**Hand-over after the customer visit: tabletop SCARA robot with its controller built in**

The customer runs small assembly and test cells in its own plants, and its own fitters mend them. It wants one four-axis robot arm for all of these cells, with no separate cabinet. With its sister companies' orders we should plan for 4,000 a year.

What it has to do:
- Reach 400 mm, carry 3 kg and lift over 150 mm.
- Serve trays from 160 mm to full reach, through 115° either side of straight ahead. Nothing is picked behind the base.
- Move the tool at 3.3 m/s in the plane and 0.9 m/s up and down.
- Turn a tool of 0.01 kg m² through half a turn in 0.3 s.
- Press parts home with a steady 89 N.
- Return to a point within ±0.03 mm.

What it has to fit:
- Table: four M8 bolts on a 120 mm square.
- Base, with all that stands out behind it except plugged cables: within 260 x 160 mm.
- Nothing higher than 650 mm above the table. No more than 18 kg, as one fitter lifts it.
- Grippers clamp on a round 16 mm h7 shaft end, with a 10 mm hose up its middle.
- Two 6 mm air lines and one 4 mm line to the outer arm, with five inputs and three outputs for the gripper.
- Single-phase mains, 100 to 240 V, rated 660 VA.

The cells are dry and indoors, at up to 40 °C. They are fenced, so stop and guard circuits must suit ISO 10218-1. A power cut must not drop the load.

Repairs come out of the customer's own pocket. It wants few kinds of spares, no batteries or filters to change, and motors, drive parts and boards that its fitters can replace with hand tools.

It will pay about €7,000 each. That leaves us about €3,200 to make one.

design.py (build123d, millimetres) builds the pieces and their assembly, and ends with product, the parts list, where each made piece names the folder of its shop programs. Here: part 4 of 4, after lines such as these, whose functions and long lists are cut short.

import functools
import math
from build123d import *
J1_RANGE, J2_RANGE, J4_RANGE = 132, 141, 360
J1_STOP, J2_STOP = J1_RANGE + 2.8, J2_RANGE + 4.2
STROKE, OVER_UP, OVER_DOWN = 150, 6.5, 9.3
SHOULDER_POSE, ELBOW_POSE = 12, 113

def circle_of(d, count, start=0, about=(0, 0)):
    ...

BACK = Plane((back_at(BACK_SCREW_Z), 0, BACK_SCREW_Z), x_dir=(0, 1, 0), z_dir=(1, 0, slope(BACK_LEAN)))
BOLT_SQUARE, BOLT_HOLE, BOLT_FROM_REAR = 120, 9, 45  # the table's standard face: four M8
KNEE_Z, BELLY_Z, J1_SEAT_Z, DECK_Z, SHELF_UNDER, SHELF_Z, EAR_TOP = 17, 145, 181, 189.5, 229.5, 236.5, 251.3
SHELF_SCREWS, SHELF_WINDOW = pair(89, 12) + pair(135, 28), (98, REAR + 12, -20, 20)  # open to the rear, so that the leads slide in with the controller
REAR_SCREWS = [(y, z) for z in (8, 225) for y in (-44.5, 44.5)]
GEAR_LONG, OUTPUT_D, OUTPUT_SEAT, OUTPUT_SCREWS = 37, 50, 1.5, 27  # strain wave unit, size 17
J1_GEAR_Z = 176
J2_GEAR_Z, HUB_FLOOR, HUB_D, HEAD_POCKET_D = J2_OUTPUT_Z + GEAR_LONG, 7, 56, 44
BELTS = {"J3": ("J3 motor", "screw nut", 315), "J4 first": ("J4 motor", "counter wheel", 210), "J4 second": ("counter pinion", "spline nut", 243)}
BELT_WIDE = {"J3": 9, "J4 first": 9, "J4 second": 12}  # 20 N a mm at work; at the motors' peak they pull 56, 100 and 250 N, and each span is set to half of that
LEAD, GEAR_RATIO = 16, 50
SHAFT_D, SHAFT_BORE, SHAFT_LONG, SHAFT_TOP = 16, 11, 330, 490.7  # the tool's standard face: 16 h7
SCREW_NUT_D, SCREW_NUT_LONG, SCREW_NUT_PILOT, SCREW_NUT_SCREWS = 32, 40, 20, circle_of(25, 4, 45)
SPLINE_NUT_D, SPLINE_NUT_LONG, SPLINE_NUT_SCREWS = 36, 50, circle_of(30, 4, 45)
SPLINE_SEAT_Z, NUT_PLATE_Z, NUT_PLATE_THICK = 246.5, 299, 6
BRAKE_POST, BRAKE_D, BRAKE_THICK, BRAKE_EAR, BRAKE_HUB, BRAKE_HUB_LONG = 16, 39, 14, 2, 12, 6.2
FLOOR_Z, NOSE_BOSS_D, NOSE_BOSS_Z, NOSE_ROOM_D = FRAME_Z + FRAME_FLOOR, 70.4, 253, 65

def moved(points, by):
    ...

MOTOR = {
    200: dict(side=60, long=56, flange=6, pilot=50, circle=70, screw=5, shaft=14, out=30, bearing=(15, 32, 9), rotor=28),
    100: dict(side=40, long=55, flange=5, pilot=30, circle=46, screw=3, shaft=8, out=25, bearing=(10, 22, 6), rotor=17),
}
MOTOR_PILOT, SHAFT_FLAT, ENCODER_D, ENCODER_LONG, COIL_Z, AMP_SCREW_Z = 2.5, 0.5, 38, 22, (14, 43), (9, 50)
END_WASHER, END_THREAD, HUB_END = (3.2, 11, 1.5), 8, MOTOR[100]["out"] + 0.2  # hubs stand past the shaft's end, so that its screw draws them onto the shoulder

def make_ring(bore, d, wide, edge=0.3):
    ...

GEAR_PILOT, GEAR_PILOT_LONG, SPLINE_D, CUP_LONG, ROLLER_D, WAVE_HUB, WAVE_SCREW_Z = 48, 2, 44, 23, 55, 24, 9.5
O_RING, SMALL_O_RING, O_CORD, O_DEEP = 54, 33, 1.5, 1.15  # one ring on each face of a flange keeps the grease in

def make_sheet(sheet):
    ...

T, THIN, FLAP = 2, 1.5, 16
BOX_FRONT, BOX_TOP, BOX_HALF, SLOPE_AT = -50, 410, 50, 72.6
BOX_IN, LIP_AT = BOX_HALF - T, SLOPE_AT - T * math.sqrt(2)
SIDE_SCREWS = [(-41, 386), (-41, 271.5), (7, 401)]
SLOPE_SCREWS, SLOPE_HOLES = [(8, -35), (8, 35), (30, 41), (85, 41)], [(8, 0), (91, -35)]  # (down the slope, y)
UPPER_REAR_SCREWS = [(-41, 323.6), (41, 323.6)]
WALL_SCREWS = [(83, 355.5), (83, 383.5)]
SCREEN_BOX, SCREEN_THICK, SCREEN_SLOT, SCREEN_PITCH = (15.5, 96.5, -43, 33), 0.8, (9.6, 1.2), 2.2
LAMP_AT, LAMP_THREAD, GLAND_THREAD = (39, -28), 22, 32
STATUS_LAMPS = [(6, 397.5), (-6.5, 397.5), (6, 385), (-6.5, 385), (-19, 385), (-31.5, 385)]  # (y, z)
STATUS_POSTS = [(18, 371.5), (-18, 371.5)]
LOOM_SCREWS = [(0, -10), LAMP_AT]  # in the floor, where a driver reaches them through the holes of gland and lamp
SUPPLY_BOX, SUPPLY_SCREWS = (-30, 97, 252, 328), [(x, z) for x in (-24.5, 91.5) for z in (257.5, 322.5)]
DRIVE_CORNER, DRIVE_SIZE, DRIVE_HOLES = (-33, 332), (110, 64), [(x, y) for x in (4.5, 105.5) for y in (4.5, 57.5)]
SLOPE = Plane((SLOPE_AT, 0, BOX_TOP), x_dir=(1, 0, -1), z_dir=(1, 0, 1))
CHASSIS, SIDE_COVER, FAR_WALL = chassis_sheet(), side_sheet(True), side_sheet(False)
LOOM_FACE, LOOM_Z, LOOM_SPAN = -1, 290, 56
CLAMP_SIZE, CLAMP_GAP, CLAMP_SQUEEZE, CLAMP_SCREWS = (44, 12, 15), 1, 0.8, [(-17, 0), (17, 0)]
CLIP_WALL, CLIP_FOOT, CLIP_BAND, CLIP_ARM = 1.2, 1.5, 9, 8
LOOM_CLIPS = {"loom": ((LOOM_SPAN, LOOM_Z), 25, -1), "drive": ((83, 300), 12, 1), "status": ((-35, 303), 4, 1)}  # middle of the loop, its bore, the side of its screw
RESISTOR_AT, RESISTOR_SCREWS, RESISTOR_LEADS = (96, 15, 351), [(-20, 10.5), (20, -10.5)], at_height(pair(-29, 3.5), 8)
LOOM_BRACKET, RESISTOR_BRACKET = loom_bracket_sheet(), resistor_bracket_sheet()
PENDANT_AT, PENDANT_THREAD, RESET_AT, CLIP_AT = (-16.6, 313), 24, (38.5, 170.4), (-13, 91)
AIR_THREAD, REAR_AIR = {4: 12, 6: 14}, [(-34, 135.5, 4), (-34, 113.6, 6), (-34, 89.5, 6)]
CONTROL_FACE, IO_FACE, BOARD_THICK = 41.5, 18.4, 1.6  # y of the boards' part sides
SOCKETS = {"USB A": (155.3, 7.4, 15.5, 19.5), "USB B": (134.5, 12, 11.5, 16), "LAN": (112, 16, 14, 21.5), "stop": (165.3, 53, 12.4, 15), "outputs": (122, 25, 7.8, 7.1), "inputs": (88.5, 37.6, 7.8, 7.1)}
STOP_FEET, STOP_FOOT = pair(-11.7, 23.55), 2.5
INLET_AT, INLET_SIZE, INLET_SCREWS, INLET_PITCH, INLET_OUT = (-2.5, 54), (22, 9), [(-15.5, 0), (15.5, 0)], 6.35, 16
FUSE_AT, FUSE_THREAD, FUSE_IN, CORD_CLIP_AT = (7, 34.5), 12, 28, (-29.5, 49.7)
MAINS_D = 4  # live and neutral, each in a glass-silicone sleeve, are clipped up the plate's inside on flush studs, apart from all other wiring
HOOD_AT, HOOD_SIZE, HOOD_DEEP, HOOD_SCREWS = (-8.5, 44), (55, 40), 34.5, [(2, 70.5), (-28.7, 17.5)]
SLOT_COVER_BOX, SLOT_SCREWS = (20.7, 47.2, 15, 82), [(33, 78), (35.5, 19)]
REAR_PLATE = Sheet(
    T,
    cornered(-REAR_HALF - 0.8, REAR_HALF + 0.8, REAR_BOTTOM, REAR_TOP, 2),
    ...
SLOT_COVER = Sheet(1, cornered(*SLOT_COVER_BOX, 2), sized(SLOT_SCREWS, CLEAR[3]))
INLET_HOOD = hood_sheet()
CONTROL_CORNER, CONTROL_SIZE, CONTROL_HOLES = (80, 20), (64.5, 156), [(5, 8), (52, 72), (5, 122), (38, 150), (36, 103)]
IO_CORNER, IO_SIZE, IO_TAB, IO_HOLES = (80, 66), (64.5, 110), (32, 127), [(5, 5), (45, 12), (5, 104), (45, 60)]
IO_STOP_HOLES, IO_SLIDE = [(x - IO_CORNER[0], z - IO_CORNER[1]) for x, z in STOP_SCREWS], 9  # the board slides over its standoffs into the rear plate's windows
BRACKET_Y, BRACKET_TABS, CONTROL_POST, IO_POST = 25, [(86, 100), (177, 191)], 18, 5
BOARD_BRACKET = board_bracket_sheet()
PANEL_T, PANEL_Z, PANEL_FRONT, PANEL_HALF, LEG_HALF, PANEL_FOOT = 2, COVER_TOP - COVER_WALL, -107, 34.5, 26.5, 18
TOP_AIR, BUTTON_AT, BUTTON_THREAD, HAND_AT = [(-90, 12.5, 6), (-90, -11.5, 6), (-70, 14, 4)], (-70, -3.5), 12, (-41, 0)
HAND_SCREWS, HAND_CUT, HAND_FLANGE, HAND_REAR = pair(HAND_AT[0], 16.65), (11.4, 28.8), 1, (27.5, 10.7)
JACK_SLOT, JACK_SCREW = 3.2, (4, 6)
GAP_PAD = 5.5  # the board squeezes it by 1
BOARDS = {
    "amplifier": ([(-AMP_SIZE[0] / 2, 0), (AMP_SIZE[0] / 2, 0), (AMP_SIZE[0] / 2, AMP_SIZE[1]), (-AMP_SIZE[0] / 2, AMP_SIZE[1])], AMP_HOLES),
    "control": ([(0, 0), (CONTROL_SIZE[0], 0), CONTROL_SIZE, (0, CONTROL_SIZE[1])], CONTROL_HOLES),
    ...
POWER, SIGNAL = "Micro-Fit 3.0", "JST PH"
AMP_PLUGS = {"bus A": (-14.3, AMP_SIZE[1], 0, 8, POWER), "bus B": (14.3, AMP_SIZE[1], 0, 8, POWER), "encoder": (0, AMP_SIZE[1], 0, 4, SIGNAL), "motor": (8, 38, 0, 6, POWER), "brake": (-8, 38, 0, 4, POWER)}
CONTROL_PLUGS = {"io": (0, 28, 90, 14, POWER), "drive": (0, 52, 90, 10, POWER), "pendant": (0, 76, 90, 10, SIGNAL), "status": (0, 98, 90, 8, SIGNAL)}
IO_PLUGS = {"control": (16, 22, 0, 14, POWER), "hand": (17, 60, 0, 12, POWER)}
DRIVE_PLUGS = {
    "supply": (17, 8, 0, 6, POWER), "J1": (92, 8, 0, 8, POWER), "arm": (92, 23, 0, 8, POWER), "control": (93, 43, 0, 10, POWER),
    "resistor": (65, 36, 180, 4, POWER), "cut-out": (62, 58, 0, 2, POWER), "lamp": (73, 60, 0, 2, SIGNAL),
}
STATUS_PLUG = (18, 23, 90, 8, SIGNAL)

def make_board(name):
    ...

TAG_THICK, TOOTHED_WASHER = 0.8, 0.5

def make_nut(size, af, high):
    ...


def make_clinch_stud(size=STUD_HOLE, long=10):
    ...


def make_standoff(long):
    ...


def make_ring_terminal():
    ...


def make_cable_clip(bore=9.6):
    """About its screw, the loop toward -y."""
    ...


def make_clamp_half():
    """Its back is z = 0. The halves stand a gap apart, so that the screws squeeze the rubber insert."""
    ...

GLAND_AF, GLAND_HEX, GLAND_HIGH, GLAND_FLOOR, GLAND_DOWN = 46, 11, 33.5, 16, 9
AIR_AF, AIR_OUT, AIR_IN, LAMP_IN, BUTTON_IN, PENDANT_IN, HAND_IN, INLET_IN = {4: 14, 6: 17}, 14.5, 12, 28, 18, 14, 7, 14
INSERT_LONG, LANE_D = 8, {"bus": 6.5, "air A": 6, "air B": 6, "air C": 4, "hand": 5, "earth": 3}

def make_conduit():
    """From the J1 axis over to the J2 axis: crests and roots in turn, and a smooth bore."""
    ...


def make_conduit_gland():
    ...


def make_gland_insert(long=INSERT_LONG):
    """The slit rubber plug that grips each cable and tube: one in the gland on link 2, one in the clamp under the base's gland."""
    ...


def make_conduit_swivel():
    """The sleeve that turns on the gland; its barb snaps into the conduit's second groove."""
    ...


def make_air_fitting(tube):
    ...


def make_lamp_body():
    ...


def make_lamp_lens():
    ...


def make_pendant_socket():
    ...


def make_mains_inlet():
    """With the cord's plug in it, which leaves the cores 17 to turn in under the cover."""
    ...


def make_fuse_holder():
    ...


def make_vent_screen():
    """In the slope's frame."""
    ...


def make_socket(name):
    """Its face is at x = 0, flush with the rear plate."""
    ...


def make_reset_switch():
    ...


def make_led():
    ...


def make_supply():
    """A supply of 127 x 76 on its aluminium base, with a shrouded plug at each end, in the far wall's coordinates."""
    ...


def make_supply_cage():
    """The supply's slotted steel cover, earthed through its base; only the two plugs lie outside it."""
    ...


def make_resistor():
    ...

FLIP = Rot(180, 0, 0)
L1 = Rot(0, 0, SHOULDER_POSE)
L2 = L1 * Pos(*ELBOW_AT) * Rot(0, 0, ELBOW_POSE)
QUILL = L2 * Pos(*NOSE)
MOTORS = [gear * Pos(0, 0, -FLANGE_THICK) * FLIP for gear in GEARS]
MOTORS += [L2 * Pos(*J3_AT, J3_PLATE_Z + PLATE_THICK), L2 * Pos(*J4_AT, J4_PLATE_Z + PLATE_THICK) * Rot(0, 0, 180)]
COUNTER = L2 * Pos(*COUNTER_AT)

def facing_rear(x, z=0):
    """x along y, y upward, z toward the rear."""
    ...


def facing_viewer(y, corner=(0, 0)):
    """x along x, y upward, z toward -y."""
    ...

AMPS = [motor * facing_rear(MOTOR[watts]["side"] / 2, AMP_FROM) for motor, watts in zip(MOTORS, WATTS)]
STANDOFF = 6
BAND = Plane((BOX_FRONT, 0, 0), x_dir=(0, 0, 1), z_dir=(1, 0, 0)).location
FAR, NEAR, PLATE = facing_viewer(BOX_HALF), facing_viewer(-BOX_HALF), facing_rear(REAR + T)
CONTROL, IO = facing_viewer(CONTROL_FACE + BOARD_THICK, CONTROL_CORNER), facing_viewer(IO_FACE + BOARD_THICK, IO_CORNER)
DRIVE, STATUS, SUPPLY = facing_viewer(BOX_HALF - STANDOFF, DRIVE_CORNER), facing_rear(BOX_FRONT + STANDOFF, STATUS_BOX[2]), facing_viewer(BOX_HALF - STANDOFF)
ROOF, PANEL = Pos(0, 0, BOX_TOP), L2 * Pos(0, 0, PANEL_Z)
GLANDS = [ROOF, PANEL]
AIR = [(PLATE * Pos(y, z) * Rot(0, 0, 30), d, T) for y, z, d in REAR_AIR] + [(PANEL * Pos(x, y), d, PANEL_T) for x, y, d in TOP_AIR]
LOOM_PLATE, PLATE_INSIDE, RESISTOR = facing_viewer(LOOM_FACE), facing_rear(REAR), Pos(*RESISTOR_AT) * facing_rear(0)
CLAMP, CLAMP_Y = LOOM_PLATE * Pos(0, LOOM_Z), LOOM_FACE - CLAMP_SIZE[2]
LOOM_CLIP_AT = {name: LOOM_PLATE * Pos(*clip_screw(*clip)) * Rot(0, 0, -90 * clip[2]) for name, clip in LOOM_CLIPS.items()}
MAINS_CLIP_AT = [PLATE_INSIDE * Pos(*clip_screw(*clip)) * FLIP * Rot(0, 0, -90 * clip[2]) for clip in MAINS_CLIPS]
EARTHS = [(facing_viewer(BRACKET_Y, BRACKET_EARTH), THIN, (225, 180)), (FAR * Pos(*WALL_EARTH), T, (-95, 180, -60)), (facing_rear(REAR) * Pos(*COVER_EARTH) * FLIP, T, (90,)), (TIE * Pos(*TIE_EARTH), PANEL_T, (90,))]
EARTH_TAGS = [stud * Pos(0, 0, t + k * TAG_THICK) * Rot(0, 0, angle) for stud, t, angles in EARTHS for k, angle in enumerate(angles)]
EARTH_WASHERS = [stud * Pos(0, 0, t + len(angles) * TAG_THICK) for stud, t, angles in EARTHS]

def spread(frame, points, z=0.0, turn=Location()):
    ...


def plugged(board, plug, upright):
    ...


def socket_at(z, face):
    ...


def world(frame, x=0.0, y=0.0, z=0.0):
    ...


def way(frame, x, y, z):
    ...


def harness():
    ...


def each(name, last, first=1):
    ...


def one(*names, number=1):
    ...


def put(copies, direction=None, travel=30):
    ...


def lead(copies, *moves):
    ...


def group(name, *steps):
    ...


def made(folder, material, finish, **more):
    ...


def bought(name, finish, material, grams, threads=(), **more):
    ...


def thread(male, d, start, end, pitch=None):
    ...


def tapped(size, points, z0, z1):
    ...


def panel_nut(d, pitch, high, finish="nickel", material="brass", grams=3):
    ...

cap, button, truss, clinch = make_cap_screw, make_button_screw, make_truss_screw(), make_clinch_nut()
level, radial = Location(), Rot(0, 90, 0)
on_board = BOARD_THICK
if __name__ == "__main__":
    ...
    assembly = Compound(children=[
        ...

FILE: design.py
        *[p * make_air_fitting(6) for p, d, t in AIR if d == 6],  # Large air fitting
        *[p * Pos(0, 0, -t) * FLIP * make_nut(AIR_THREAD[d], AIR_AF[d], 3) for p, d, t in AIR if d == 4],  # Small lock nut
        *[p * Pos(0, 0, -t) * FLIP * make_nut(AIR_THREAD[d], AIR_AF[d], 3) for p, d, t in AIR if d == 6],  # Large lock nut
        L1 * make_conduit(),  # Conduit-1
        *[g * make_conduit_gland() for g in GLANDS],  # Conduit gland
        *[g * make_conduit_swivel() for g in GLANDS],  # Conduit swivel
        PANEL * Pos(0, 0, -INSERT_LONG) * make_gland_insert(),  # Gland insert-1
        *[g * Pos(0, 0, -t) * FLIP * make_nut(GLAND_THREAD, 41, 6) for g, t in zip(GLANDS, (T, PANEL_T))],  # Gland nut
        # upper housing
        BAND * make_sheet(CHASSIS),  # Housing chassis-1
        FAR * make_sheet(FAR_WALL),  # Housing wall-1
        NEAR * Pos(0, 0, -T) * make_sheet(SIDE_COVER),  # Housing cover-1
        SLOPE.location * Pos(0, 0, -T - SCREEN_THICK) * make_vent_screen(),  # Vent screen-1
        *[p * cap(5, 12) for p in spread(level, SHELF_SCREWS, SHELF_Z + T)],  # Housing screw
        *[p * clinch for p in spread(NEAR, SIDE_SCREWS, -2 * T, FLIP) + spread(SLOPE.location, SLOPE_SCREWS, -2 * T, FLIP) + spread(PLATE, UPPER_REAR_SCREWS, -2 * T, FLIP)],  # Clinch nut
        *[p * truss for p in spread(NEAR, SIDE_SCREWS) + spread(SLOPE.location, SLOPE_SCREWS) + spread(PLATE, UPPER_REAR_SCREWS)],  # Truss screw
        *[p * make_ring_terminal() for p in EARTH_TAGS],  # Earth terminal
        *[stud * make_clinch_stud() for stud, _, _ in EARTHS],  # Earth stud
        *[p * make_ring(4.3, 8, TOOTHED_WASHER, 0) for p in EARTH_WASHERS],  # Toothed washer
        *[p * Pos(0, 0, TOOTHED_WASHER) * make_nut(4, 7, 3.2) for p in EARTH_WASHERS],  # Earth nut
        *[p * make_standoff(STANDOFF) for p in spread(FAR, SUPPLY_SCREWS + moved(DRIVE_HOLES, DRIVE_CORNER)) + spread(facing_rear(BOX_FRONT), STATUS_POSTS)],  # Housing standoff
        SUPPLY * make_supply(),  # Conversion board-1
        SUPPLY * make_supply_cage(),  # Supply cage-1
        *[p * button(3, 8) for p in spread(SUPPLY, SUPPLY_SCREWS, 3)],  # Supply screw
        DRIVE * make_board("drive"),  # Drive power board-1
        STATUS * make_board("status"),  # Status board-1
        *[p * make_led() for p in spread(facing_rear(BOX_FRONT + STANDOFF), STATUS_LAMPS, 0, FLIP)],  # Status LED
        facing_viewer(BOX_IN) * make_sheet(RESISTOR_BRACKET),  # Resistor bracket-1
        *[p * truss for p in spread(FAR, WALL_SCREWS, 0, FLIP)],  # Truss screw
        RESISTOR * make_resistor(),  # Braking resistor-1
        *[p * button(3, 4) for p in spread(RESISTOR, RESISTOR_SCREWS, 2)],  # Resistor screw
        LOOM_PLATE * Pos(0, 0, -T) * make_sheet(LOOM_BRACKET),  # Loom bracket-1
        *[p * button(4, 6) for p in spread(level, LOOM_SCREWS, SHELF_Z + 2 * T)],  # Loom bracket screw
        *[p * clinch for p in spread(CLAMP, CLAMP_SCREWS, -T, FLIP)],  # Clinch nut
        *[p * make_clamp_half() for p in (CLAMP, CLAMP * Pos(0, 0, 2 * CLAMP_SIZE[2]) * FLIP)],  # Loom clamp half
        Pos(0, CLAMP_Y, LOOM_Z + CLAMP_SIZE[1] / 2) * L1 * Rot(0, 180, 0) * Rot(0, 0, ELBOW_POSE) * make_gland_insert(CLAMP_SIZE[1]),  # Loom clamp insert-1
        *[p * cap(4, 35) for p in spread(CLAMP, CLAMP_SCREWS, 2 * CLAMP_SIZE[2])],  # Loom clamp screw
        LOOM_CLIP_AT["loom"] * make_cable_clip(LOOM_CLIPS["loom"][1]),  # Loom clip-1
        LOOM_CLIP_AT["drive"] * make_cable_clip(LOOM_CLIPS["drive"][1]),  # Drive cable clip-1
        LOOM_CLIP_AT["status"] * make_cable_clip(LOOM_CLIPS["status"][1]),  # Status cable clip-1
        *[p * Pos(0, 0, CLIP_FOOT) * button(3, 5) for p in LOOM_CLIP_AT.values()],  # Clip screw
        ROOF * Pos(*LAMP_AT) * make_lamp_body(),  # Lamp body-1
        ROOF * Pos(*LAMP_AT) * make_lamp_lens(),  # Lamp lens-1
        ROOF * Pos(*LAMP_AT, -T) * FLIP * make_nut(LAMP_THREAD, 26, 4),  # Lamp nut-1
        # rear plate and controller
        PLATE * Pos(0, 0, -T) * make_sheet(REAR_PLATE),  # Rear plate-1
        *[p * cap(4, 10) for p in spread(PLATE, REAR_SCREWS)],  # Rear plate screw
        facing_viewer(BRACKET_Y) * make_sheet(BOARD_BRACKET),  # Board bracket-1
        *[p * make_standoff(CONTROL_POST) for p in spread(facing_viewer(CONTROL_FACE, CONTROL_CORNER), CONTROL_HOLES, CONTROL_POST, FLIP)],  # Control standoff
        *[p * make_standoff(IO_POST) for p in spread(facing_viewer(BRACKET_Y, IO_CORNER), IO_HOLES + IO_STOP_HOLES)],  # IO standoff
        CONTROL * make_board("control"),  # Control board-1
        IO * make_board("io"),  # IO board-1
        *[p * button(3, 5) for p in spread(DRIVE, DRIVE_HOLES, on_board) + spread(STATUS, BOARDS["status"][1], on_board) + spread(CONTROL, CONTROL_HOLES, 0, FLIP) + spread(IO, IO_HOLES, on_board)],  # Board screw
        plugged(CONTROL, CONTROL_PLUGS["drive"], False),  # Control plug-1
        plugged(CONTROL, CONTROL_PLUGS["io"], False),  # IO plug-1
        plugged(CONTROL, CONTROL_PLUGS["pendant"], False),  # Pendant plug-1
        plugged(CONTROL, CONTROL_PLUGS["status"], False),  # Status plug-1
        plugged(DRIVE, DRIVE_PLUGS["cut-out"], True),  # Two-way plug-1
        plugged(DRIVE, DRIVE_PLUGS["resistor"], True),  # Four-way plug-1
        plugged(DRIVE, DRIVE_PLUGS["supply"], True),  # Six-way plug-1
        *[plugged(DRIVE, DRIVE_PLUGS[n], True) for n in ("J1", "arm")],  # Eight-way plug
        plugged(DRIVE, DRIVE_PLUGS["control"], True),  # Ten-way plug-1
        plugged(DRIVE, DRIVE_PLUGS["lamp"], True),  # Lamp plug-1
        plugged(STATUS, STATUS_PLUG, True),  # Status board plug-1
        plugged(IO, IO_PLUGS["control"], True),  # Fourteen-way plug-1
        plugged(IO, IO_PLUGS["hand"], True),  # Hand plug-1
        socket_at(SOCKETS["USB A"][0], CONTROL_FACE) * make_socket("USB A"),  # Memory socket-1
        socket_at(SOCKETS["USB B"][0], CONTROL_FACE) * make_socket("USB B"),  # PC socket-1
        socket_at(SOCKETS["LAN"][0], CONTROL_FACE) * make_socket("LAN"),  # LAN socket-1
        socket_at(RESET_AT[1], CONTROL_FACE) * make_reset_switch(),  # Reset switch-1
        socket_at(SOCKETS["stop"][0], IO_FACE) * make_socket("stop"),  # Emergency socket-1
        *[p * cap(3, 10) for p in spread(IO, IO_STOP_HOLES, on_board + STOP_FOOT)],  # Emergency socket screw
        socket_at(SOCKETS["outputs"][0], IO_FACE) * make_socket("outputs"),  # Output socket-1
        socket_at(SOCKETS["inputs"][0], IO_FACE) * make_socket("inputs"),  # Input socket-1
        PLATE * Pos(*PENDANT_AT) * make_pendant_socket(),  # Pendant socket-1
        PLATE * Pos(*PENDANT_AT) * make_nut(PENDANT_THREAD, 28, 2.5),  # Pendant nut-1
        PLATE * Pos(*INLET_AT) * make_mains_inlet(),  # Mains inlet-1
        PLATE * Pos(*FUSE_AT) * make_fuse_holder(),  # Mains fuse-1
        PLATE * Pos(*FUSE_AT, -T) * FLIP * make_nut(FUSE_THREAD, 14, 3),  # Small lock nut-4
        PLATE * Pos(*HOOD_AT, HOOD_DEEP) * Rot(0, 180, 0) * make_sheet(INLET_HOOD),  # Inlet cover-1
        PLATE * make_sheet(SLOT_COVER),  # Slot cover-1
        *[p * make_cable_clip() for p in spread(PLATE, [CLIP_AT, CORD_CLIP_AT])],  # Cable clip
        *[p * Pos(0, 0, -T) * make_clinch_stud(3, 8) for p in MAINS_CLIP_AT],  # Clip stud
        *[p * make_cable_clip(2 * MAINS_D) for p in MAINS_CLIP_AT],  # Sleeve clip
        *[p * Pos(0, 0, CLIP_FOOT) * make_nut(3, 5.5, 2.4) for p in MAINS_CLIP_AT],  # Clip nut
        *[p * button(3, 5) for p in spread(PLATE * Pos(*INLET_AT), INLET_SCREWS, 2.5) + spread(PLATE, HOOD_SCREWS + SLOT_SCREWS, 1) + spread(PLATE, [CLIP_AT, CORD_CLIP_AT], 1.5)],  # Panel screw
    ])

    WHITE, PAINT, STEEL, ZINC, BLACK = "#f1f1ef plastic", "#e4e5e6 paint", "steel", "zinc steel", "black plastic"
    ALU, SHEET_STEEL = "aluminium 6061-T6", "steel DC01"
    GEAR = "strain wave reducer size 17, 50:1, cup type with crossed roller bearing, 21 N m rated, 44 N m peak, tilting moment 64 N m running and 230 N m at most"
    SPLINE = "ball screw spline 1616, hollow, 330 long, with rotary nuts"
    LARGE = "AC servo motor 200 W 48 V, 60 mm frame, 0.64 N m at 5.4 A, 10.1 V per 1000 rpm, 4000 rpm, oil seal, batteryless absolute encoder"
    SMALL = "AC servo motor 100 W 48 V, 40 mm frame, 0.32 N m at 3.6 A, 7.6 V per 1000 rpm, 5000 rpm, oil seal, keyed and tapped shaft, batteryless absolute encoder"
    BRAKE_UNIT, GLAND, LAMP = "spring-applied brake 24 V 5 W, 0.32 N m, keyed square hub", "swivel conduit gland M32, NW 26, for a strain relief insert", "dome pilot lamp 24 V 0.5 W, 22 mm"
    SUPPLY_UNIT = "enclosed power supply 100-240 V AC to 48 V with line filter, 400 W in still air, 900 W for 3 s, bears 60 V from the load"
    SCREWS = {
        "ISO4762 M3x8": ["Belt motor screw", "Brake screw", "Lower cover screw"],
        "ISO4762 M3x10": ["J2 motor screw", "Collar screw", "Emergency socket screw"],
        "ISO4762 M3x12": ["Screw pulley screw"],
        "ISO4762 M4x10": ["Stop block screw", "Bracket screw", "Cover screw", "Rear plate screw"],
        "ISO4762 M4x12": ["J1 flange screw", "Nut ring screw", "Motor plate screw"],
        "ISO4762 M4x14": ["Nut plate screw", "Spline pulley screw"],
        "ISO4762 M4x16": ["J1 gear screw"],
        "ISO4762 M4x30": ["J2 gear screw"],
        "ISO4762 M4x35": ["Loom clamp screw"],
        "ISO4762 M5x12": ["Housing screw"],
        "ISO4762 M5x16": ["Link screw", "J1 motor screw"],
        "ISO4762 M8x16": ["Stop screw"],
        "ISO7380 M3x4": ["Resistor screw"],
        "ISO7380 M3x5": ["Amplifier screw", "Board screw", "Panel screw", "Clip screw"],
        "ISO7380 M3x6": ["Amplifier plate screw"],
        "ISO7380 M3x8": ["Supply screw", "Shaft end screw"],
        "ISO7380 M4x6": ["Loom bracket screw"],
        "ISO7380 M4x8": ["Cover top screw"],
        "ISO7380 M4x10": ["Countershaft screw"],
        "ISO4026 M4x5": ["J1 set screw"],
        "ISO2338 4x10": ["Link dowel", "Nut plate dowel"],
        "ISO2338 6x12": ["Stop block dowel"],
        "ISO4032 M3": ["Clip nut"],
        "ISO4032 M4": ["Earth nut"],
        "ISO7089 M4": ["Washer"],
        "DIN6799 6": ["Countershaft clip"],
        "CLINCH M4": ["Clinch nut", "Panel clinch nut"],
        "STUD M3x8": ["Clip stud"],
        "STUD M4x10": ["Earth stud"],
        "STANDOFF M3x5": ["IO standoff"],
        "STANDOFF M3x6": ["Amplifier standoff", "Housing standoff"],
        "STANDOFF M3x18": ["Control standoff"],
        "BEARING 608": ["Countershaft bearing inner ring", "Countershaft bearing outer ring"],
        "BEARING 698": ["Countershaft tail bearing inner ring", "Countershaft tail bearing outer ring"],
    }
    BRIGHT = ["J1 flange screw", "Cover screw", "Cover top screw", "Rear plate screw", "Panel screw"]

    def motor_pieces(size, name, watts, grams):
        side = MOTOR[watts]["side"] / 2
        holes = [thread(False, 3, (side, 0, z), (side - 6, 0, z)) for z in AMP_SCREW_Z]
        end = tapped(3, [(0, 0)], -MOTOR[watts]["out"], END_THREAD - MOTOR[watts]["out"]) * (watts == 100)
        parts = [("case", "black paint", "aluminium", holes), ("stator", "copper", "steel", ()), ("rotor", STEEL, "steel", end), ("bearing", STEEL, "steel", ())]
        parts += [("encoder", BLACK, "PBT", ()), ("code disc", "brass", "brass", ()), ("seal", "black rubber", "rubber NBR", ()), ("key", STEEL, "steel", ())]
        return {f"{size} motor {part}": bought(name, finish, material, g, threads) for (part, finish, material, threads), g in zip(parts, grams)}

    def plug(place, how):
        ways, series = place[3:]
        return bought(f"{series} header with plug, {ways} ways, {how}, {8.5 if series == POWER else 2} A a pin", BLACK if series == POWER else "white plastic", "PA6", ways / (2 if series == POWER else 8))

    def air_fitting(tube, grams):
        return bought(f"push-in bulkhead union for {tube} mm tube", "nickel", "brass", grams, [thread(True, AIR_THREAD[tube], (0, 0, 0), (0, 0, 2 - AIR_IN), 1)])

    def post(name, long, stud, grams):
        return bought(name, "nickel", "brass", grams, [thread(True, 3, (0, 0, 0), (0, 0, -stud)), thread(False, 3, (0, 0, long), (0, 0, max(long - 7, 1)))])

    pieces = {
        "Pedestal": made("pedestal", "aluminium A356", PAINT),
        "Link 1": made("link_1", "aluminium A380", PAINT),
        "Link 2 frame": made("link_2_frame", "aluminium A380", "aluminium"),
        "Link 2 cover": made("link_2_cover", "ABS", WHITE),
        "Lower cover": made("lower_cover", "ABS", WHITE),
        "J1 flange": made("j1_flange", ALU, "aluminium"),
        "J2 flange": made("j2_flange", ALU, "aluminium"),
        "Stop pad": made("stop_pad", "rubber NBR", "black rubber"),
        "Stop block": made("stop_block", "mild steel S235", "blackened steel"),
        "Stop collar": made("stop_collar", "free-cutting steel 11SMnPb30", "nickel"),
        "Screw nut plate": made("screw_nut_plate", ALU, "aluminium"),
        "Screw nut pulley": made("screw_nut_pulley", ALU, "aluminium"),
        "Spline nut pulley": made("spline_nut_pulley", ALU, "aluminium"),
        "J3 motor pulley": made("j3_motor_pulley", ALU, "aluminium", set=True),
        "J4 motor pulley": made("j4_motor_pulley", ALU, "aluminium", set=True),
        "Countershaft pulley": made("countershaft_pulley", ALU, "aluminium"),
        "Large pulley flange": made("large_pulley_flange", "aluminium 5052-H32", "aluminium"),
        "Small pulley flange": made("small_pulley_flange", "aluminium 5052-H32", "aluminium"),
        "Countershaft pinion": made("countershaft_pinion", ALU, "aluminium"),
        "Countershaft": made("countershaft", "steel C45", "blackened steel"),
        "Countershaft housing": made("countershaft_housing", "free-cutting steel 11SMnPb30", "blackened steel"),
        "J3 motor plate": made("j3_motor_plate", "mild steel S235", ZINC),
        "J4 motor plate": made("j4_motor_plate", "mild steel S235", ZINC),
        "Connector plate": made("connector_plate", SHEET_STEEL, ZINC),
        "Cable bracket": made("cable_bracket", SHEET_STEEL, ZINC),
        "Amplifier plate": made("amplifier_plate", "aluminium 5052-H32", "aluminium"),
        "Housing chassis": made("housing_chassis", SHEET_STEEL, PAINT),
        "Housing wall": made("housing_wall", SHEET_STEEL, PAINT),
        "Housing cover": made("housing_cover", SHEET_STEEL, PAINT),
        "Vent screen": made("vent_screen", SHEET_STEEL, "black paint"),
        "Loom bracket": made("loom_bracket", SHEET_STEEL, ZINC),
        "Resistor bracket": made("resistor_bracket", SHEET_STEEL, ZINC),
        "Rear plate": made("rear_plate", SHEET_STEEL, ZINC),
        "Board bracket": made("board_bracket", SHEET_STEEL, ZINC),
        "Inlet cover": made("inlet_cover", SHEET_STEEL, ZINC),
        "Slot cover": made("slot_cover", SHEET_STEEL, ZINC),
        "Amplifier board": made("amplifier_board", "FR4", "green plastic"),
        "Control board": made("control_board", "FR4", "green plastic"),
        "IO board": made("io_board", "FR4", "green plastic"),
        "Drive power board": made("drive_power_board", "FR4", "green plastic"),
        "Status board": made("status_board", "FR4", "green plastic"),
        **{piece: {"bought": name, **({"finish": ZINC} if piece in BRIGHT else {})} for name, users in SCREWS.items() for piece in users},
        **motor_pieces("Large", LARGE, 200, (230, 385, 155, 30, 35, 5, 2)),
        **motor_pieces("Small", SMALL, 100, (125, 160, 55, 10, 35, 5, 1.5, 1.2)),
        "Circular spline": bought(GEAR, STEEL, "steel", 205),
        "Crossed roller outer ring": bought(GEAR, "blackened steel", "steel", 195),
        "Crossed roller output ring": bought(GEAR, STEEL, "steel", 195, tapped(5, circle_of(OUTPUT_SCREWS, 6), GEAR_LONG, GEAR_LONG - 11)),
        "Output lip seal": bought(GEAR, "black rubber", "rubber NBR", 2),
        "Flexspline": bought(GEAR, STEEL, "steel", 25),
        "J1 wave generator": bought(GEAR, STEEL, "steel", 75, [thread(False, 4, (WAVE_HUB / 2, 0, WAVE_SCREW_Z), (MOTOR[200]["shaft"] / 2, 0, WAVE_SCREW_Z))]),
        "J2 wave generator": bought(GEAR, STEEL, "steel", 75),
        "Shaft end washer": bought("shaft end washer 3.2 x 11 x 1.5", ZINC, "steel", 1),
        "O-ring": {"bought": f"ORING {O_RING}x{O_CORD}", "material": "rubber NBR"},
        "Small O-ring": {"bought": f"ORING {SMALL_O_RING}x{O_CORD}", "material": "rubber NBR"},
        "Stop washer": bought("safety washer M8, 13 x 1.4", "blackened steel", "steel", 1),
        "Lock washer": bought("wedge-lock washer pair M4, 4.4 x 9 x 1.8", ZINC, "steel", 0.7),
        "Toothed washer": bought("serrated lock washer DIN 6798 A 4.3", ZINC, "steel", 0.2),
        "Screw spline shaft": bought(SPLINE, STEEL, "steel", 260),
        "Screw nut": bought(SPLINE, STEEL, "steel", 185, tapped(3, SCREW_NUT_SCREWS, 0, 7)),
        "Screw nut bearing ring": bought(SPLINE, "blackened steel", "steel", 195),
        "Spline nut": bought(SPLINE, STEEL, "steel", 220, tapped(4, SPLINE_NUT_SCREWS, SPLINE_NUT_LONG, SPLINE_NUT_LONG - 8)),
        "Spline nut bearing ring": bought(SPLINE, "blackened steel", "steel", 130),
        **{f"{name} belt": bought(f"toothed belt {length}-3GT-{BELT_WIDE[name]}", "black rubber", "rubber CR", round(length * BELT_WIDE[name] / 400)) for name, (_, _, length) in BELTS.items()},
        "Brake coil": bought(BRAKE_UNIT, "blackened steel", "steel", 80),
        "Brake disc": bought(BRAKE_UNIT, STEEL, "steel", 15),
        "Brake post": post("hexagon spacer M3 x 16, male and female", BRAKE_POST, 4, 3),
        "Jack screw": post("D-sub jack screw M3", *JACK_SCREW, 1),
        "Thermal pad": bought(f"thermal gap pad 28 x 12 x {GAP_PAD}", "grey rubber", "silicone", 5),
        **{f"{piece} plug": plug(AMP_PLUGS[name], "right angle") for piece, name in (("Bus", "bus A"), ("Motor", "motor"), ("Encoder", "encoder"), ("Brake", "brake"))},
        **{f"{piece} plug": plug(CONTROL_PLUGS[name], "right angle") for piece, name in (("Control", "drive"), ("IO", "io"), ("Pendant", "pendant"), ("Status", "status"))},
        **{f"{piece}-way plug": plug(DRIVE_PLUGS[name], "upright") for piece, name in (("Two", "cut-out"), ("Four", "resistor"), ("Six", "supply"), ("Eight", "arm"), ("Ten", "control"))},
        **{f"{piece} plug": plug(place, "upright") for piece, place in (("Lamp", DRIVE_PLUGS["lamp"]), ("Status board", STATUS_PLUG), ("Fourteen-way", IO_PLUGS["control"]), ("Hand", IO_PLUGS["hand"]))},
        "Brake release button": bought("panel push button 12 mm, 24 V 1 A", BLACK, "PA6", 6, [thread(True, BUTTON_THREAD, (0, 0, 0), (0, 0, -8), 1)]),
        "Hand socket": bought("D-sub socket, 15 ways, with M3 bushes", "nickel", "steel", 9, tapped(3, [(y, 0) for _, y in HAND_SCREWS], 0, -4)),
        "Small air fitting": air_fitting(4, 14),
        "Large air fitting": air_fitting(6, 22),
        "Small lock nut": panel_nut(AIR_THREAD[4], 1, 3, grams=1.5),
        "Large lock nut": panel_nut(AIR_THREAD[6], 1, 3),
        "Gland nut": panel_nut(GLAND_THREAD, 1.5, 6, BLACK, "PA6", 5),
        "Lamp nut": panel_nut(LAMP_THREAD, 1, 4, BLACK, "PA6", 2),
        "Pendant nut": panel_nut(PENDANT_THREAD, 1, 2.5, grams=5),
        "Conduit": bought("corrugated conduit NW 26, 413 long", "#151515 plastic", "PA12", 55, flexible=True),
        "Conduit gland": bought(GLAND, "#151515 plastic", "PA6", 24, [thread(True, GLAND_THREAD, (0, 0, 0), (0, 0, -GLAND_DOWN), 1.5)]),
        "Conduit swivel": bought(GLAND, "#151515 plastic", "PA6", 18),
        "Gland insert": bought(GLAND, "black rubber", "rubber NBR", 3),
        "Truss screw": bought("truss head screw M4x8, cross recess", "stainless steel", "stainless steel 304", 1.5, [thread(True, 4, (0, 0, 0), (0, 0, -8))]),
        "Earth terminal": bought("ring terminal M4 for the earth lead", "tin", "copper", 1),
        "Conversion board": bought(SUPPLY_UNIT, "aluminium", "aluminium", 520),
        "Supply cage": bought(SUPPLY_UNIT, ZINC, "steel", 85),
        "Status LED": {"bought": "LED 3", "finish": "green plastic"},
        "Braking resistor": bought("aluminium-housed resistor 4.7 ohm 50 W, 1000 W for 0.5 s, with thermal cut-out", "gold", "aluminium", 40),
        "Lamp body": bought(LAMP, "chrome", "brass", 30, [thread(True, LAMP_THREAD, (0, 0, 0), (0, 0, -11), 1)]),
        "Lamp lens": bought(LAMP, "#e8541e plastic", "PC", 2),
        "Memory socket": bought("USB A socket, upright", "nickel", "steel", 2),
        "PC socket": bought("USB B socket", "nickel", "steel", 3),
        "LAN socket": bought("RJ45 socket with magnetics", "nickel", "steel", 6),
        "Reset switch": bought("tactile switch, right angle", "grey plastic", "PA6", 1),
        "Emergency socket": bought("D-sub socket, 25 ways, right angle, on metal brackets with threaded bushes", "nickel", "steel", 16),
        "Output socket": bought("terminal header 2.54 mm, 2 x 9 ways", BLACK, "PA6", 2),
        "Input socket": bought("terminal header 2.54 mm, 2 x 14 ways", BLACK, "PA6", 3),
        "Pendant socket": bought("circular socket M24, 20 ways", "nickel", "brass", 35, [thread(True, PENDANT_THREAD, (0, 0, 0), (0, 0, 8), 1)]),
        "Mains inlet": bought("latching mains inlet with the cord's plug, 3 poles, 250 V 12 A", "white plastic", "PA6", 9),
        "Mains fuse": bought("panel fuse holder 5 x 20 with fuse T 10 A 250 V", BLACK, "PBT", 8, [thread(True, FUSE_THREAD, (0, 0, 0), (0, 0, -9), 1)]),
        "Cable clip": bought("nylon P-clip 9.5 mm", "white plastic", "PA6", 1),
        "Sleeve clip": bought(f"nylon P-clip {2 * MAINS_D} mm", "white plastic", "PA6", 0.7),
        **{f"{piece} clip": bought(f"nylon P-clip {bore} mm", "white plastic", "PA6", grams) for piece, grams, (_, bore, _) in zip(("Loom", "Drive cable", "Status cable"), (1.4, 0.8, 0.4), LOOM_CLIPS.values())},
        "Loom clamp half": bought("half of a split clamp block for 25 mm, two M4", BLACK, "PA6", 5),
        "Loom clamp insert": bought("slit strain relief insert 25 x 12, six holes", "black rubber", "rubber NBR", 5),
    }

    def rotor(k):
        return one("Large motor rotor", "Large motor code disc") if k == 0 else one("Small motor rotor", "Small motor code disc", "Small motor key", number=k)

    def stator(k):
        size, n = ("Small", k) if k else ("Large", 1)
        return one(f"{size} motor case", f"{size} motor stator", f"{size} motor encoder", f"{size} motor seal", number=n) + each(f"{size} motor bearing", 2 * n, 2 * n - 1)

    def shaft_end(k):
        return one("Shaft end washer", "Shaft end screw", number=k)

    def gear(n):
        return one("Circular spline", "Crossed roller outer ring", "Output lip seal", "Crossed roller output ring", "Flexspline", number=n)

    def share(name, count, k):
        """The copies of a piece that belong to amplifier k."""
        return each(name, count * (k + 1), count * k + 1)

    def plugs(k):
        return share("Bus plug", 2, k) + one("Motor plug", "Encoder plug", "Brake plug", number=k + 1)

    def amplifier(k):
        return [c for name, count in (("Amplifier plate", 1), ("Amplifier standoff", 4), ("Amplifier plate screw", 2), ("Thermal pad", 1), ("Amplifier board", 1), ("Amplifier screw", 4)) for c in share(name, count, k)] + plugs(k)

    def amplifier_parts(k):
        out, inward = way(AMPS[k], 0, 0, 1), way(AMPS[k], 0, 0, -1)
        return [
            group(f"amplifier plate {k + 1}", put(share("Amplifier plate", 1, k)), put(share("Amplifier standoff", 4, k), inward, 10), put(share("Thermal pad", 1, k), out, 10)),
            group(f"amplifier board {k + 1}", put(share("Amplifier board", 1, k)), put(plugs(k), out, 15)),
        ]

    def amplifier_steps(k, travel=30):
        out = way(AMPS[k], 0, 0, 1)
        plate = lead(f"@amplifier plate {k + 1}", way(AMPS[k], 0, 0, 3), (0, 0, 100)) if k == 1 else put(f"@amplifier plate {k + 1}", out, travel)
        return [plate, *[put(what, out, travel) for what in (share("Amplifier plate screw", 2, k), f"@amplifier board {k + 1}", share("Amplifier screw", 4, k))]]

    link_2 = one("Link 2 frame", "Link 2 cover", "Lower cover", "J2 flange", "Stop block", "Screw nut bearing ring", "Spline nut bearing ring", "Screw nut plate", "Countershaft housing", "J3 motor plate", "J4 motor plate")
    link_2 += one("J3 belt", "J4 first belt", "J4 second belt", "Brake coil", "Connector plate", "Cable bracket", "Brake release button", "Small lock nut", "Hand socket", "Small O-ring", "Gland insert", "Stop block dowel")
    link_2 += gear(2)[:3] + one("O-ring", "Conduit gland", "Gland nut", "Small air fitting", "Brake coil", number=2) + ["Small lock nut-3", "Earth terminal-7"] + one("Earth stud", "Toothed washer", "Earth nut", number=4)
    link_2 += [c for name in ("Stop pad", "Large air fitting", "Large lock nut") for c in each(name, 4, 3)] + [c for k in (1, 2, 3) for c in stator(k) + amplifier(k)]
    counts = {"J2 gear screw": 6, "Stop block screw": 2, "J2 motor screw": 4, "Belt motor screw": 8, "Nut ring screw": 8, "Nut plate screw": 4, "Countershaft bearing outer ring": 1, "Countershaft tail bearing outer ring": 1, "Countershaft screw": 2, "Motor plate screw": 6}
    counts |= {"Washer": 6, "Lock washer": 2, "Panel clinch nut": 6, "Brake post": 3, "Brake screw": 6, "Bracket screw": 4, "Cover screw": 2, "Cover top screw": 6, "Lower cover screw": 2, "Jack screw": 2, "Nut plate dowel": 2}
    link_2 += [c for name, count in counts.items() for c in each(name, count)]

    UP, DOWN, BEHIND, AHEAD, NEAR_SIDE, FAR_SIDE = (0, 0, 1), (0, 0, -1), (1, 0, 0), (-1, 0, 0), (0, -1, 0), (0, 1, 0)
    on_slope, under_slope = way(SLOPE.location, 0, 0, 1), way(SLOPE.location, 0, 0, -1)
    drive_plugs = each("Eight-way plug", 2) + one("Two-way plug", "Four-way plug", "Six-way plug", "Ten-way plug", "Lamp plug")
    io_parts = one("Fourteen-way plug", "Hand plug", "Emergency socket", "Output socket", "Input socket")
    control_parts = one("Control plug", "IO plug", "Pendant plug", "Status plug", "Memory socket", "PC socket", "LAN socket", "Reset switch")

    bearings = [one(f"{name} inner ring", f"{name} outer ring") for name in ("Countershaft tail bearing", "Countershaft bearing")]

    def belt_on(name):
        return {"put": [f"{name} belt-1"], "in_place": "wound"}

    def end_screw(k):
        return [put(copy, DOWN, 20) for copy in shaft_end(k)]

    def stud(n):
        return put(f"Earth stud-{n}", way(EARTHS[n - 1][0], 0, 0, -1), 12)

    def earth(n, *tags):
        return [put(what, way(EARTHS[n - 1][0], 0, 0, 1), 12) for what in (*[f"Earth terminal-{k}" for k in tags], f"Toothed washer-{n}", f"Earth nut-{n}")]

    order = [
        *[step for k in range(4) for step in amplifier_parts(k)],
        group("J1 motor", put(stator(0) + rotor(0)), put("J1 wave generator-1", UP), put("J1 set screw-1", BEHIND, 15)),
        group("J1 unit", put("J1 flange-1"), put("O-ring-1", UP), put(gear(1), UP), put(each("J1 gear screw", 6), UP, 50), put("O-ring-3", DOWN), put("@J1 motor", DOWN, 40), put(each("J1 motor screw", 4), DOWN, 95)),
        group("J2 motor", put("J2 flange-1"), put("Small O-ring-1", UP), put(stator(1) + rotor(1), UP), put(each("J2 motor screw", 4), UP, 90), put("J2 wave generator-1", DOWN), *end_screw(1), put("O-ring-2", DOWN)),
        group("J3 pulley", put("J3 motor pulley-1"), put("Large pulley flange-1", DOWN, 5), put("Large pulley flange-2", UP, 5)),
        group("J4 pulley", put("J4 motor pulley-1"), put("Small pulley flange-1", DOWN, 5), put("Small pulley flange-2", UP, 15)),
        group(
            "J3 motor", put("J3 motor plate-1"), put(stator(2) + rotor(2), UP), put(each("Belt motor screw", 4), UP, 90), put("@J3 pulley", DOWN),
            belt_on("J3"), put(each("Brake post", 3), DOWN, 10), put(one("Brake coil", "Brake disc"), DOWN), put(each("Brake screw", 3), DOWN), *end_screw(2), *amplifier_steps(2),
        ),
        group("J4 motor", put("J4 motor plate-1"), put(stator(3) + rotor(3), UP), put(each("Belt motor screw", 8, 5), UP, 90), put(one("Brake coil", "Brake disc", number=2), DOWN), put(each("Brake screw", 6, 4), DOWN), put("@J4 pulley", DOWN), *end_screw(3), belt_on("J4 first"), *amplifier_steps(3)),
        group("countershaft", put("Countershaft-1"), put("Countershaft pinion-1", DOWN, 40), put("Countershaft pulley-1", DOWN, 40), put(bearings[1], DOWN, 25)),
        group("counter unit", put("Countershaft housing-1"), put("@countershaft", UP), put(bearings[0], DOWN, 10), put("Countershaft clip-1", way(L2, -1, 0, 0), 20)),
        group(
            "screw unit", put("Screw nut plate-1"), put(one("Screw spline shaft", "Screw nut", "Screw nut bearing ring"), UP, 150), put(each("Nut ring screw", 8, 5), UP),
            put("Screw nut pulley-1", DOWN, 130), put(each("Screw pulley screw", 4), DOWN, 130),
        ),
        group("link 1", put("Link 1-1"), put("Link dowel-1", DOWN, 30), put("Link dowel-2", UP, 15)),
        group("cable bracket", put("Cable bracket-1"), stud(4)),
        group("stop block", put("Stop block-1"), put(each("Stop pad", 4, 3), DOWN, 10)),
        group(
            "user panel", put("Connector plate-1"), put(each("Panel clinch nut", 4), DOWN, 5), put(each("Panel clinch nut", 6, 5), way(L2 * BACK.location, 0, 0, -1), 5),
            put(["Small air fitting-2", *each("Large air fitting", 4, 3), "Brake release button-1"], UP), put("Hand socket-1", DOWN, 15), put(each("Jack screw", 2), UP, 10),
            put(["Small lock nut-1", "Small lock nut-3", *each("Large lock nut", 4, 3)], DOWN, 20), put([*one("Conduit gland", "Conduit swivel", number=2), "Gland insert-1"], UP, 15), put("Gland nut-2", DOWN, 15),
        ),
        group(
            "link 2", put("Link 2 frame-1"), put("Stop block dowel-1", DOWN, 15), put(each("Nut plate dowel", 2), UP, 15), put("@stop block", DOWN, 10), put(each("Stop block screw", 2), UP, 40),
            put(one("Spline nut", "Spline nut bearing ring"), DOWN, 40), put(each("Nut ring screw", 4), DOWN, 50), put("Spline nut pulley-1", UP, 50), put(each("Spline pulley screw", 4), UP, 50),
            put(gear(2), UP, 50), put("@J2 motor", UP, 40), put(each("J2 gear screw", 6), UP, 110), *amplifier_steps(1),
            # each belt is laid on slack; its far end is then pulled along its slots and screwed down
            put("@counter unit", UP, 70), put("@J4 motor", UP, 120), belt_on("J4 second"),
            put(each("Lock washer", 2), DOWN, 10), put(each("Countershaft screw", 2), DOWN), put(each("Washer", 6, 4), UP, 100), put(each("Motor plate screw", 6, 4), UP, 110),
            put("@J3 motor", UP, 120), put("@screw unit", UP, 150), put(each("Nut plate screw", 4), UP), put(each("Washer", 3), UP, 100), put(each("Motor plate screw", 3), UP, 110),
            put("Lower cover-1", DOWN, 80), put(each("Lower cover screw", 2), DOWN, 40),
            put("Stop collar-1", UP, 15), put("Collar screw-1", way(L2, 0, 1, 0)), put("Stop collar-2", DOWN, 45), put("Collar screw-2", way(L2, 0, -1, 0)),
            put("@cable bracket", UP, 120), put(each("Bracket screw", 4, 3), UP, 120), *earth(4, 7),
            put("@user panel", UP, 130), put(each("Bracket screw", 2), UP, 160),
        ),
        group("housing wall", put("Housing wall-1"), put(each("Housing standoff", 8), FAR_SIDE, 10), put(each("Clinch nut", 7, 6), under_slope, 5), put("Clinch nut-9", AHEAD, 5), stud(2)),
        group(
            "housing", put("Housing chassis-1"), lead(each("Clinch nut", 3), (0, 8, 0), (20, 0, -20), (200, 0, 0)), put(each("Clinch nut", 5, 4), under_slope, 5), put(each("Housing standoff", 10, 9), AHEAD, 10), put("@housing wall", FAR_SIDE, 30),
        ),
        group("housing cover", put("Housing cover-1"), put("Vent screen-1", under_slope, 5), put("Clinch nut-8", AHEAD, 5), stud(3), *earth(3, 6)),
        group("resistor", put("Resistor bracket-1"), put("Braking resistor-1", BEHIND, 10), put(each("Resistor screw", 2), BEHIND, 20)),
        group("loom bracket", put("Loom bracket-1"), put(each("Clinch nut", 11, 10), FAR_SIDE, 5)),
        group("drive board", put("Drive power board-1"), put(drive_plugs, NEAR_SIDE, 25)),
        group("status board", put("Status board-1"), put(each("Status LED", 6), AHEAD, 10), put("Status board plug-1", BEHIND, 25)),
        group("control board", put("Control board-1"), put(control_parts, NEAR_SIDE, 20)),
        group("io board", put("IO board-1"), put(io_parts, NEAR_SIDE, 25)),
        group(
            "housing unit", put("@housing"), put(one("Conduit gland", "Conduit swivel"), UP, 15), put("Gland nut-1", DOWN, 15),
            lead("@status board", (8, 0, 0), (0, -6, 0), (12, 0, -30), (0, -100, 0)), put(each("Board screw", 6, 5), BEHIND, 220),
            lead("@drive board", (0, -8, 0), (3, 0, -14), (0, -100, 0)), put(each("Board screw", 4), NEAR_SIDE, 100),
            lead(one("Conversion board", "Supply cage"), (0, -8, 0), (0, 0, 3), (0, -100, 0)), put(each("Supply screw", 4), NEAR_SIDE, 110),
            lead("@resistor", (0, -3, 0), (0, 0, -3), (0, -100, 0)), put(each("Truss screw", 11, 10), FAR_SIDE, 15),
            lead("@loom bracket", (0, 0, 18), (8, 0, 0), (0, -60, 0)), lead(each("Loom bracket screw", 2), (0, 0, 30), (0, -70, 0)),
            put(one("Lamp body", "Lamp lens"), UP, 35), put("Lamp nut-1", DOWN, 35),
        ),
        group("bracket", put("Board bracket-1"), put(each("Control standoff", 5), NEAR_SIDE, 25), put(each("IO standoff", 6), FAR_SIDE, 10), stud(1)),
        group(
            "controller", put("Rear plate-1"), put("@bracket", AHEAD), put(each("Clip stud", 3), BEHIND, 10), *earth(1, 1, 2), lead("@control board", (-3, 0, 0), (0, 30, 0)), put(each("Board screw", 11, 7), FAR_SIDE, 15),
            lead("@io board", (-IO_SLIDE, 0, 0), (0, -40, 0)), put(each("Board screw", 15, 12) + each("Emergency socket screw", 2), NEAR_SIDE, 40),
            put(["Small air fitting-1", *each("Large air fitting", 2), *each("Cable clip", 2), *one("Mains inlet", "Mains fuse", "Slot cover")], BEHIND, 50),
            put(["Small lock nut-2", "Small lock nut-4", *each("Large lock nut", 2)], AHEAD, 20),
            put("Pendant socket-1", AHEAD, 25), put("Pendant nut-1", BEHIND, 20), put(each("Panel screw", 2) + each("Panel screw", 8, 5), BEHIND, 20),
            put(each("Sleeve clip", 3), AHEAD, 15), put(each("Clip nut", 3), AHEAD, 15),
        ),
        put("Pedestal-1"), put("@J1 unit", UP, 180), put(each("J1 flange screw", 8), UP, 80), *amplifier_steps(0, 130),
        put("Stop pad-1", way(Rot(0, 0, J1_STOP - 180), 1, 0, 0), 25), put("Stop pad-2", way(Rot(0, 0, 180 - J1_STOP), 1, 0, 0), 25),
        put("@link 1", UP, 65), put(each("Link screw", 6), UP), put("Stop washer-1", DOWN, 10), put("Stop screw-1", DOWN), put("Stop screw-2", UP),
        put("@link 2", UP, 80), put(each("Link screw", 12, 7), DOWN, 50),
        # The loom is plugged in link 2 and hangs out of its gland; cover and conduit go on over it, and its plugs pass the base's gland one by one.
        put("Link 2 cover-1", UP, 260), put(each("Cover screw", 2), UP, 110), put(each("Cover top screw", 4), UP, 15), put(each("Cover top screw", 6, 5), way(L2 * BACK.location, 0, 0, 1), 15),
        put("@housing unit", UP, 40), put(each("Housing screw", 4), UP, 30),
        put("Conduit-1", UP),
        # The loom is clamped with the arm straight, and with 10 of slack under the gland for its twist to take up.
        *[put(what, NEAR_SIDE, 60) for what in ("Loom clamp half-1", "Loom clamp insert-1", "Loom clamp half-2", each("Loom clamp screw", 2))],
        # Out of its clip, the S in the housing lets tubes and hand lead reach the controller 100 behind its place. It brings its own leads in through the open neck,
        # and these and the earth leads are made fast through the housing's open side.
        put("@controller", BEHIND, 100), put(each("Rear plate screw", 4) + ["Truss screw-9"], BEHIND, 20), *earth(2, 3, 4, 5),
        put(one("Loom clip", "Drive cable clip"), NEAR_SIDE, 60), lead("Status cable clip-1", (0, -5, 0), (8, 0, 0), (0, -55, 0)), put(each("Clip screw", 3), NEAR_SIDE, 60),
        put("@housing cover", UP, 180), put(each("Truss screw", 3), NEAR_SIDE, 15), put(each("Truss screw", 7, 4), on_slope, 15), put("Truss screw-8", BEHIND, 20),
        put("Inlet cover-1", BEHIND, 20), put(each("Panel screw", 4, 3), BEHIND, 50),
    ]

    joins = [[c, f"Amplifier plate-{k + 1}", "press"] for k in range(4) for c in share("Amplifier standoff", 4, k)]
    joins += [[c, f"Amplifier board-{k + 1}", "solder"] for k in range(4) for c in plugs(k)] + [[f"Thermal pad-{n}", f"Amplifier plate-{n}", "glue"] for n in (1, 2, 3, 4)]
    for host, how, guests in (
        ("Pedestal", "glue", each("Stop pad", 2)), ("Stop block", "glue", each("Stop pad", 4, 3)),
        ("J3 motor pulley", "stake", each("Large pulley flange", 2)), ("J4 motor pulley", "stake", each("Small pulley flange", 2)),
        ("Countershaft", "press", ["Countershaft pinion-1", "Countershaft pulley-1", *[inner for inner, _ in bearings]]),
        ("Link 1", "press", each("Link dowel", 2)), ("Link 2 frame", "press", ["Stop block dowel-1", *each("Nut plate dowel", 2)]), ("Housing cover", "weld", ["Vent screen-1"]),
        ("Housing chassis", "press", each("Clinch nut", 5) + each("Housing standoff", 10, 9)), ("Housing wall", "press", ["Clinch nut-6", "Clinch nut-7", "Clinch nut-9", *each("Housing standoff", 8)]),
        ("Housing cover", "press", ["Clinch nut-8"]), ("Housing chassis", "weld", ["Housing wall-1"]), ("Rear plate", "weld", ["Board bracket-1"]),
        ("Board bracket", "press", each("Control standoff", 5) + each("IO standoff", 6)), ("Rear plate", "press", each("Clip stud", 3)), ("Loom bracket", "press", each("Clinch nut", 11, 10)),
        ("Drive power board", "solder", drive_plugs), ("Status board", "solder", [*each("Status LED", 6), "Status board plug-1"]), ("Control board", "solder", control_parts), ("IO board", "solder", io_parts),
        ("Screw spline shaft", "clamp", each("Stop collar", 2)), ("Loom clamp insert", "clamp", each("Loom clamp half", 2)), ("Conduit", "snap", each("Conduit swivel", 2)),
    ):
        joins += [[guest, f"{host}-1", how] for guest in guests]
    joins += [[f"Earth stud-{n}", f"{host}-1", "press"] for n, host in enumerate(("Board bracket", "Housing wall", "Housing cover", "Cable bracket"), 1)]
    joins += [[nut, "Connector plate-1", "press"] for nut in each("Panel clinch nut", 6)]

    def hinge(name, on, moves, frame, z, limits=None):
        return {"name": name, "type": "hinge", "on": on, "moves": moves, "at": [round(v, 3) for v in world(frame, z=z)], "axis": [0, 0, 1], **({"range": limits} if limits else {})}

    # Supply: 100 to 240 V AC, 660 VA, through inlet and fuse to the conversion board: 48 V, 8.3 A, 18.8 A for 3 s. The path planner keeps the four axes together within that.
    # Drive power board: 48 V through two soft-starting transistors in series to the motor bus, and through a 15 A fuse each to J1 and to the arm (J2, J3, J4), on two 8.5 A pins a pole;
    # 24 V 2 A for logic, lamp, hand and brakes; the chopper (54 V on, 52 V off, 620 W) for the braking resistor, whose cut-out opens channel 1.
    # Bus cables (48 V, 24 V for logic, 24 V for the brakes, biased RS-485): drive power board to J1; drive power board through the conduit to J2, J3 and J4.
    # Each amplifier has a lead to its motor, two pins a phase (200 W: 5.4 A, held to 11 A peak for the reducer; 100 W: 3.6 A, 10.8 A peak), and one to its encoder (5 V);
    # the J3 amplifier also has both brakes (24 V 0.4 A) and their release button.
    # Stop circuit, two channels: control board's feed, stop button (emergency socket), then by the pendant's key switch either the guard or the enabling switch,
    # the pendant's stop button (or its bypass plug), and a force-guided relay on the drive power board. Either relay, as it drops, takes the gate off its transistor
    # and the 24 V off the brakes, with no program in the way; the amplifiers then short their motors. The relays hold themselves, and pick up only on a reset with both mirror contacts shut.
    # The control board (24 V to 5 V and 3.3 V) watches each stage of both channels, and has cables to the drive power board, the I/O board, the pendant socket and the status board.
    # The 18 inputs and 12 outputs are isolated and run on the user's supply; the hand socket's 6 and 4 have their own 24 V, held to 0.4 A by a current-limiting switch. Three air tubes join the rear fittings to link 2.
    # The loom is untwisted with the arm straight; at most it turns 273 degrees over the 560 mm between its two rubber inserts, where its fine-stranded cores lie loose in braided sleeves.
    # Earth runs from the inlet to the stud behind the rear plate, on to the housing wall's, and from there to the housing cover and link 2; the pedestal's bare rear face lies on the plate.
    # The supply's base and cage are earthed through their standoffs, the vent screen through its welds, and the low-voltage side at the emergency socket's screws.
    product = {
        "name": "SCARA robot with built-in controller, 400 mm reach, 3 kg",
        "yearly": 4000,
        "pieces": pieces,
        "bodies": {
            "base": ["Pedestal-1"],
            "link 1": ["Link 1-1", "Stop washer-1", *each("Link screw", 12), *each("Stop screw", 2), *each("Crossed roller output ring", 2), *each("Flexspline", 2), *each("Link dowel", 2)],
            "link 2": link_2,
            "spline nut": one("Spline nut", "Spline nut pulley") + each("Spline pulley screw", 4),
            "shaft": ["Screw spline shaft-1", *each("Stop collar", 2), *each("Collar screw", 2)],
            "screw nut": one("Screw nut", "Screw nut pulley") + each("Screw pulley screw", 4),
            "countershaft": one("Countershaft", "Countershaft pinion", "Countershaft pulley", "Countershaft clip") + [inner for inner, _ in bearings],
            "J1 rotor": rotor(0) + one("J1 wave generator", "J1 set screw"),
            "J2 rotor": rotor(1) + shaft_end(1) + ["J2 wave generator-1"],
            "J3 rotor": rotor(2) + shaft_end(2) + one("J3 motor pulley", "Brake disc") + each("Large pulley flange", 2),  # the lining disc floats on its hub's square
            "J4 rotor": rotor(3) + shaft_end(3) + ["J4 motor pulley-1", "Brake disc-2", *each("Small pulley flange", 2)],
            "conduit": ["Conduit-1", *each("Conduit swivel", 2)],
        },
        "joins": joins,
        "joints": [
            hinge("J1", "base", "link 1", level, J1_GEAR_Z + 27.5, [-J1_RANGE - SHOULDER_POSE, J1_RANGE - SHOULDER_POSE]),  # with the elbow folded, the controller keeps the shaft out of a 230 mm strip behind the base
            hinge("J2", "link 1", "link 2", L2, J2_GEAR_Z - 27.5, [-J2_RANGE - ELBOW_POSE, J2_RANGE - ELBOW_POSE]),
            hinge("J4", "link 2", "spline nut", QUILL, SPLINE_SEAT_Z, [-J4_RANGE, J4_RANGE]),
            hinge("J3", "spline nut", "shaft", QUILL, SPLINE_SEAT_Z, [-STROKE, 0]) | {"type": "slide"},
            hinge("screw nut", "link 2", "screw nut", QUILL, NUT_PLATE_Z),
            hinge("countershaft", "link 2", "countershaft", COUNTER, FLOOR_Z),
            *[hinge(f"J{k + 1} rotor", "link 2" if k else "base", f"J{k + 1} rotor", MOTORS[k], 25) for k in range(4)],
            hinge("conduit swivel", "base", "conduit", ROOF, GLAND_FLOOR),
        ],
        "loops": [{"between": ["conduit", "link 2"], "at": [round(v, 3) for v in world(PANEL, z=GLAND_FLOOR)], "axis": [0, 0, 1]}],
        "couples": [
            {"follows": "J1 rotor", "drive": "J1", "ratio": -GEAR_RATIO, "between": ["J1 wave generator-1", "Flexspline-1"], "unit": True},
            {"follows": "J2 rotor", "drive": "J2", "ratio": GEAR_RATIO, "between": ["J2 wave generator-1", "Flexspline-2"], "unit": True},
            {"follows": "screw nut", "drive": "J3", "ratio": -360 / LEAD, "between": ["Screw nut-1", "Screw spline shaft-1"], "unit": True},  # it also turns 1:1 with J4, or the shaft would screw itself along
            {"follows": "J3 rotor", "drive": "screw nut", "between": ["J3 motor pulley-1", "Screw nut pulley-1"], "belt": "J3 belt-1"},
            {"follows": "countershaft", "drive": "J4", "between": ["Countershaft pinion-1", "Spline nut pulley-1"], "belt": "J4 second belt-1"},
            {"follows": "J4 rotor", "drive": "countershaft", "between": ["J4 motor pulley-1", "Countershaft pulley-1"], "belt": "J4 first belt-1"},
        ],
        # 0.64 and 0.32 N m motors: J1 and J2 through 50:1, J3 through 40:36 and the 16 mm lead, J4 through 7.5:1
        # At full speed J1 and J2 turn 3083 rpm, J4 3250 and J3 4167, or 4648 while it follows J4: 35.3 V of back-EMF at most, where a bridge gives 45.6.
        "drives": [
            {"joint": "J1", "by": ["Large motor stator-1", "Large motor rotor-1"], "rated": 21, "peak": 44, "speed": 370},
            {"joint": "J2", "by": ["Small motor stator-1", "Small motor rotor-1"], "rated": 11, "peak": 33, "speed": 370},
            {"joint": "J3", "by": ["Small motor stator-2", "Small motor rotor-2"], "rated": 115, "peak": 345, "speed": 1000, "brake": True, "with": "J4"},
            {"joint": "J4", "by": ["Small motor stator-3", "Small motor rotor-3"], "rated": 2.2, "peak": 6.5, "speed": 2600, "brake": True},
        ],
        "tools": [{"on": "Screw spline shaft-1", "at": [round(v, 2) for v in world(QUILL, z=SHAFT_TOP - SHAFT_LONG)], "payload_kg": 3}],
        "cables": harness(),
        "order": order,
        "show": [
            {"move": {"J1": 40, "J2": -60}, "seconds": 1},
            {"move": {"J3": -140}, "seconds": 0.6},
            {"move": {"J3": 0}, "seconds": 0.5},
            {"move": {"J1": -95, "J2": -165, "J4": 270}, "seconds": 1.6},
            {"move": {"J3": -140}, "seconds": 0.6},
            {"move": {"J3": 0}, "seconds": 0.5},
            {"move": {"J1": 0, "J2": 0, "J4": 0}, "seconds": 1.3},
        ],
        "stands": False,
        "mounted": ["Pedestal-1"],
        "spec": {"grams": 16000, "mates": [["Pedestal-1", f"holes {BOLT_SQUARE}"]], "volts": 230, "watts": 660, "loads": [{"on": "Screw spline shaft-1", "newtons": 89, "way": [0, 0, 1]}]},
    }
